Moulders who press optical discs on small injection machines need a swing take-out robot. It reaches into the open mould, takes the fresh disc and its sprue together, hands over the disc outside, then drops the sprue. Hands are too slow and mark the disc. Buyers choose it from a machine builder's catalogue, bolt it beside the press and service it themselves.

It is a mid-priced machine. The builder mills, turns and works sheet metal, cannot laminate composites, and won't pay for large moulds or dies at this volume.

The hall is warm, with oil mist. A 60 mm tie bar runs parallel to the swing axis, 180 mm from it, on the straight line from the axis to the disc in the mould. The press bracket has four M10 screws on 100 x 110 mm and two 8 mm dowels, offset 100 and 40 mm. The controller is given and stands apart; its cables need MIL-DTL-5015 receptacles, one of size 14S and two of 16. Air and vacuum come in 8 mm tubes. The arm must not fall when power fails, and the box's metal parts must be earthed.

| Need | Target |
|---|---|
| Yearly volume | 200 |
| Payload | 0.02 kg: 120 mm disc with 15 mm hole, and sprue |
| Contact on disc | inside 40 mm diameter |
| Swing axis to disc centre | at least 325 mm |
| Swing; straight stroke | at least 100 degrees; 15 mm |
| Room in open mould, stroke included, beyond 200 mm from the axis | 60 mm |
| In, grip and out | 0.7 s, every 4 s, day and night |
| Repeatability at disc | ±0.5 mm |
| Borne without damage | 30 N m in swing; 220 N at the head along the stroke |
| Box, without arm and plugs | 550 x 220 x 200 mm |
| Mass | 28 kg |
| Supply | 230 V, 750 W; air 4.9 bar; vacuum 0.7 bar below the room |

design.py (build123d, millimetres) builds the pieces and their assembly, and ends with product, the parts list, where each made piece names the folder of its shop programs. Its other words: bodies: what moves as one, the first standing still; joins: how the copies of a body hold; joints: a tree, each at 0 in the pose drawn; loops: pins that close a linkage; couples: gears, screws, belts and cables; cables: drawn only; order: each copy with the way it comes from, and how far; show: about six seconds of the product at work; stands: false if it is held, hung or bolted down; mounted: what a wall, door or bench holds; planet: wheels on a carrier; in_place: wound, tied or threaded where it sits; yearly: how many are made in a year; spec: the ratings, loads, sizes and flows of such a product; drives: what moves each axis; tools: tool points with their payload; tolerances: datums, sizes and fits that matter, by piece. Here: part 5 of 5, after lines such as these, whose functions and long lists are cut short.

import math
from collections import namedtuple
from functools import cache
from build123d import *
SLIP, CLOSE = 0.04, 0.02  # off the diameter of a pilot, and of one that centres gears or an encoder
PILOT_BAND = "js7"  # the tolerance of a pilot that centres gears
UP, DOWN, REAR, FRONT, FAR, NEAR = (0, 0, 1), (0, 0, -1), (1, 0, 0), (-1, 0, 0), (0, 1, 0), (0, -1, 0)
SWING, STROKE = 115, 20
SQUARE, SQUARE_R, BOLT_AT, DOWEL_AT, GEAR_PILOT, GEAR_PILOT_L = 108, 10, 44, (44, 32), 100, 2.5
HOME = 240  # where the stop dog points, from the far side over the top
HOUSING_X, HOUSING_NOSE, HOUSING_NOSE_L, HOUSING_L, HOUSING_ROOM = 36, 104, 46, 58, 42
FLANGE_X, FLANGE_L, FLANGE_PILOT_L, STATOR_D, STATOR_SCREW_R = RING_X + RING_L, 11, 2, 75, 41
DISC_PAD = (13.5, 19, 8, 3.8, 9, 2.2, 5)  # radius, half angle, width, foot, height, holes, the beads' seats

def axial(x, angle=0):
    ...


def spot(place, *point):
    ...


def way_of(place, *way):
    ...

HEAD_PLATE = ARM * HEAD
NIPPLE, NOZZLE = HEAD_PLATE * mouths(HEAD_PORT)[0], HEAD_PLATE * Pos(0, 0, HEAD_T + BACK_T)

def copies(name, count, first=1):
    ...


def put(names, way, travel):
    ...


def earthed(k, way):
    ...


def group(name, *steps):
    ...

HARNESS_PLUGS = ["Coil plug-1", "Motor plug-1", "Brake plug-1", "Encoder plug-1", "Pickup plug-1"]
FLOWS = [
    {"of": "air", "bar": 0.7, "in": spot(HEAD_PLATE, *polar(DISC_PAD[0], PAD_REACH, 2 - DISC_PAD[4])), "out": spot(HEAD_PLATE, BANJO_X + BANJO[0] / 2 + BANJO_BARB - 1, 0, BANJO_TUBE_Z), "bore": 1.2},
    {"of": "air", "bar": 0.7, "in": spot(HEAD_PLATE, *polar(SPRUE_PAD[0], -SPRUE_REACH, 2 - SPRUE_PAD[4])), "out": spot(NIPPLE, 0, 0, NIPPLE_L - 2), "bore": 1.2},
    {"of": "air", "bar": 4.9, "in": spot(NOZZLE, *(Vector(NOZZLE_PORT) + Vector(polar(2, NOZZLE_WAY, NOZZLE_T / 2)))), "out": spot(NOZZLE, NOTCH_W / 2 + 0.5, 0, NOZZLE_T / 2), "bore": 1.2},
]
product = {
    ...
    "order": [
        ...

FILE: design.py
        group("rear panel", "Rear panel-1", put("Clinch nut-5", FAR, 10), put(copies("Clinch nut", 2, 6), NEAR, 10), put(copies("Clinch nut", 12, 8), FRONT, 10),
              put(["Encoder receptacle-1", "Power receptacle-1", "Signal receptacle-1"], REAR, 20), put(copies("Receptacle screw", 12), REAR, 15),
              *[put([f"Air port-{k}", f"Release ring-{k}"], REAR, 25) for k in (1, 2)], put(copies("Port nut", 2), FRONT, 20), put("Needle valve-1", FRONT, 15), put(copies("Needle screw", 2), REAR, 12),
              put("Earth screw-1", REAR, 12), *earthed(1, FRONT)),
        put("@rear panel", REAR, 35), put(copies("Heel screw", 2), UP, 15), put(HARNESS_PLUGS[:4], REAR, 12), put(HARNESS_PLUGS[4], UP, 12),
        group("front plate", "Front plate-1", put("Clinch nut-1", DOWN, 10), put("Clinch nut-2", FAR, 10), put("Clinch nut-3", NEAR, 10), put("Earth screw-2", FRONT, 12), *earthed(2, REAR),
              put("Grommet-1", FRONT, 10), put("Lead clip-1", REAR, 12)),
        put("@front plate", FRONT, 55), put(copies("Toe screw", 2), DOWN, 12),
        put("Key-1", way_of(axial(0, HOME), 1, 0, 0), 10), group("collar", "Collar-1", put("Root dowel-1", FRONT, 15)), put("@collar", FRONT, 45), put("End washer-1", FRONT, 10), put("Shaft screw-1", FRONT, 25),
        group("head", "Head plate-1", put("Head back-1", REAR, 10), put(["Head dowel-1", "Lap dowel-1"], REAR, 10), put("Fibre probe-1", FRONT, 15), put(copies("Disc pad", 3) + copies("Sprue pad", 2), FRONT, 10), put("Banjo-1", FRONT, 10),
              put("Banjo bolt-1", REAR, 20), put("Nipple-1", way_of(NIPPLE, 0, 0, 1), 10), put("Blow nozzle-1", REAR, 10), put(copies("Nozzle screw", 2), REAR, 20)),
        group("arm", "Arm back-1", put("Arm front-1", FRONT, 10), put("Root insert-1", FRONT, 30), put("@head", FRONT, 25), put("Clamp bar-1", FRONT, 10), put(copies("Head screw", 2), REAR, 20)),
        put("@arm", FRONT, 40), put(copies("Root screw", 4), FRONT, 35), group("cap", "Cap-1", put("Nose bush-1", REAR, 35)), put("@cap", FRONT, 20), put(copies("Cap screw", 2), FRONT, 35),
        {"put": [*copies("Cable tie", 4), "Nose tie-1"], "in_place": "tied"},  # the tubes and the fibre are threaded through bush, cap and arm before the cap is screwed down
        group("cover", "Cover-1", put("Earth stud-1", FAR, 15), *earthed(3, NEAR)),
        put("@cover", UP, 180), put(copies("Skirt screw", 2) + copies("Cover screw", 3), NEAR, 15), put(copies("Skirt screw", 2, 3) + copies("Cover screw", 3, 4), FAR, 15), put("Cover screw-7", UP, 15),
    ],
    "show": [
        {"move": {"swing": 100}, "seconds": 1.4},  # into the open mould
        {"move": {"stroke": STROKE}, "seconds": 0.6},  # onto the disc
        {"move": {"stroke": 0}, "seconds": 0.6},  # pull it off
        {"move": {"swing": 0}, "seconds": 1.4},  # out of the mould
        {"move": {"stroke": STROKE}, "seconds": 0.8},  # hand it over
        {"move": {"stroke": 0}, "seconds": 0.8},
    ],
    "tolerances": {  # these pilots centre sun, planets and ring on each other
        "Bearing housing": {"features": [{"at": ((GEAR_PILOT - CLOSE) / 2, 0, HOUSING_L + GEAR_PILOT_L / 2), "size": PILOT_BAND}]},
        "Motor flange": {"features": [{"at": ((GEAR_PILOT - CLOSE) / 2, 0, -GEAR_PILOT_L / 2), "size": PILOT_BAND}, {"at": ((STATOR_D - SLIP) / 2, 0, FLANGE_L + FLANGE_PILOT_L / 2), "size": PILOT_BAND}]},
    },
    "stands": False,
    "mounted": ["Foot plate-1"],
    "spec": {
        "grams": 24900, "volts": 230, "watts": 750, "flows": FLOWS,
        "loads": [{"joint": "swing", "newton_metres": 30}, {"joint": "stroke", "newtons": 220}, {"on": "Head plate-1", "newtons": 220, "way": REAR, "at": spot(HEAD_PLATE, DISC_PAD[0], 0, 0)}],
    },
}
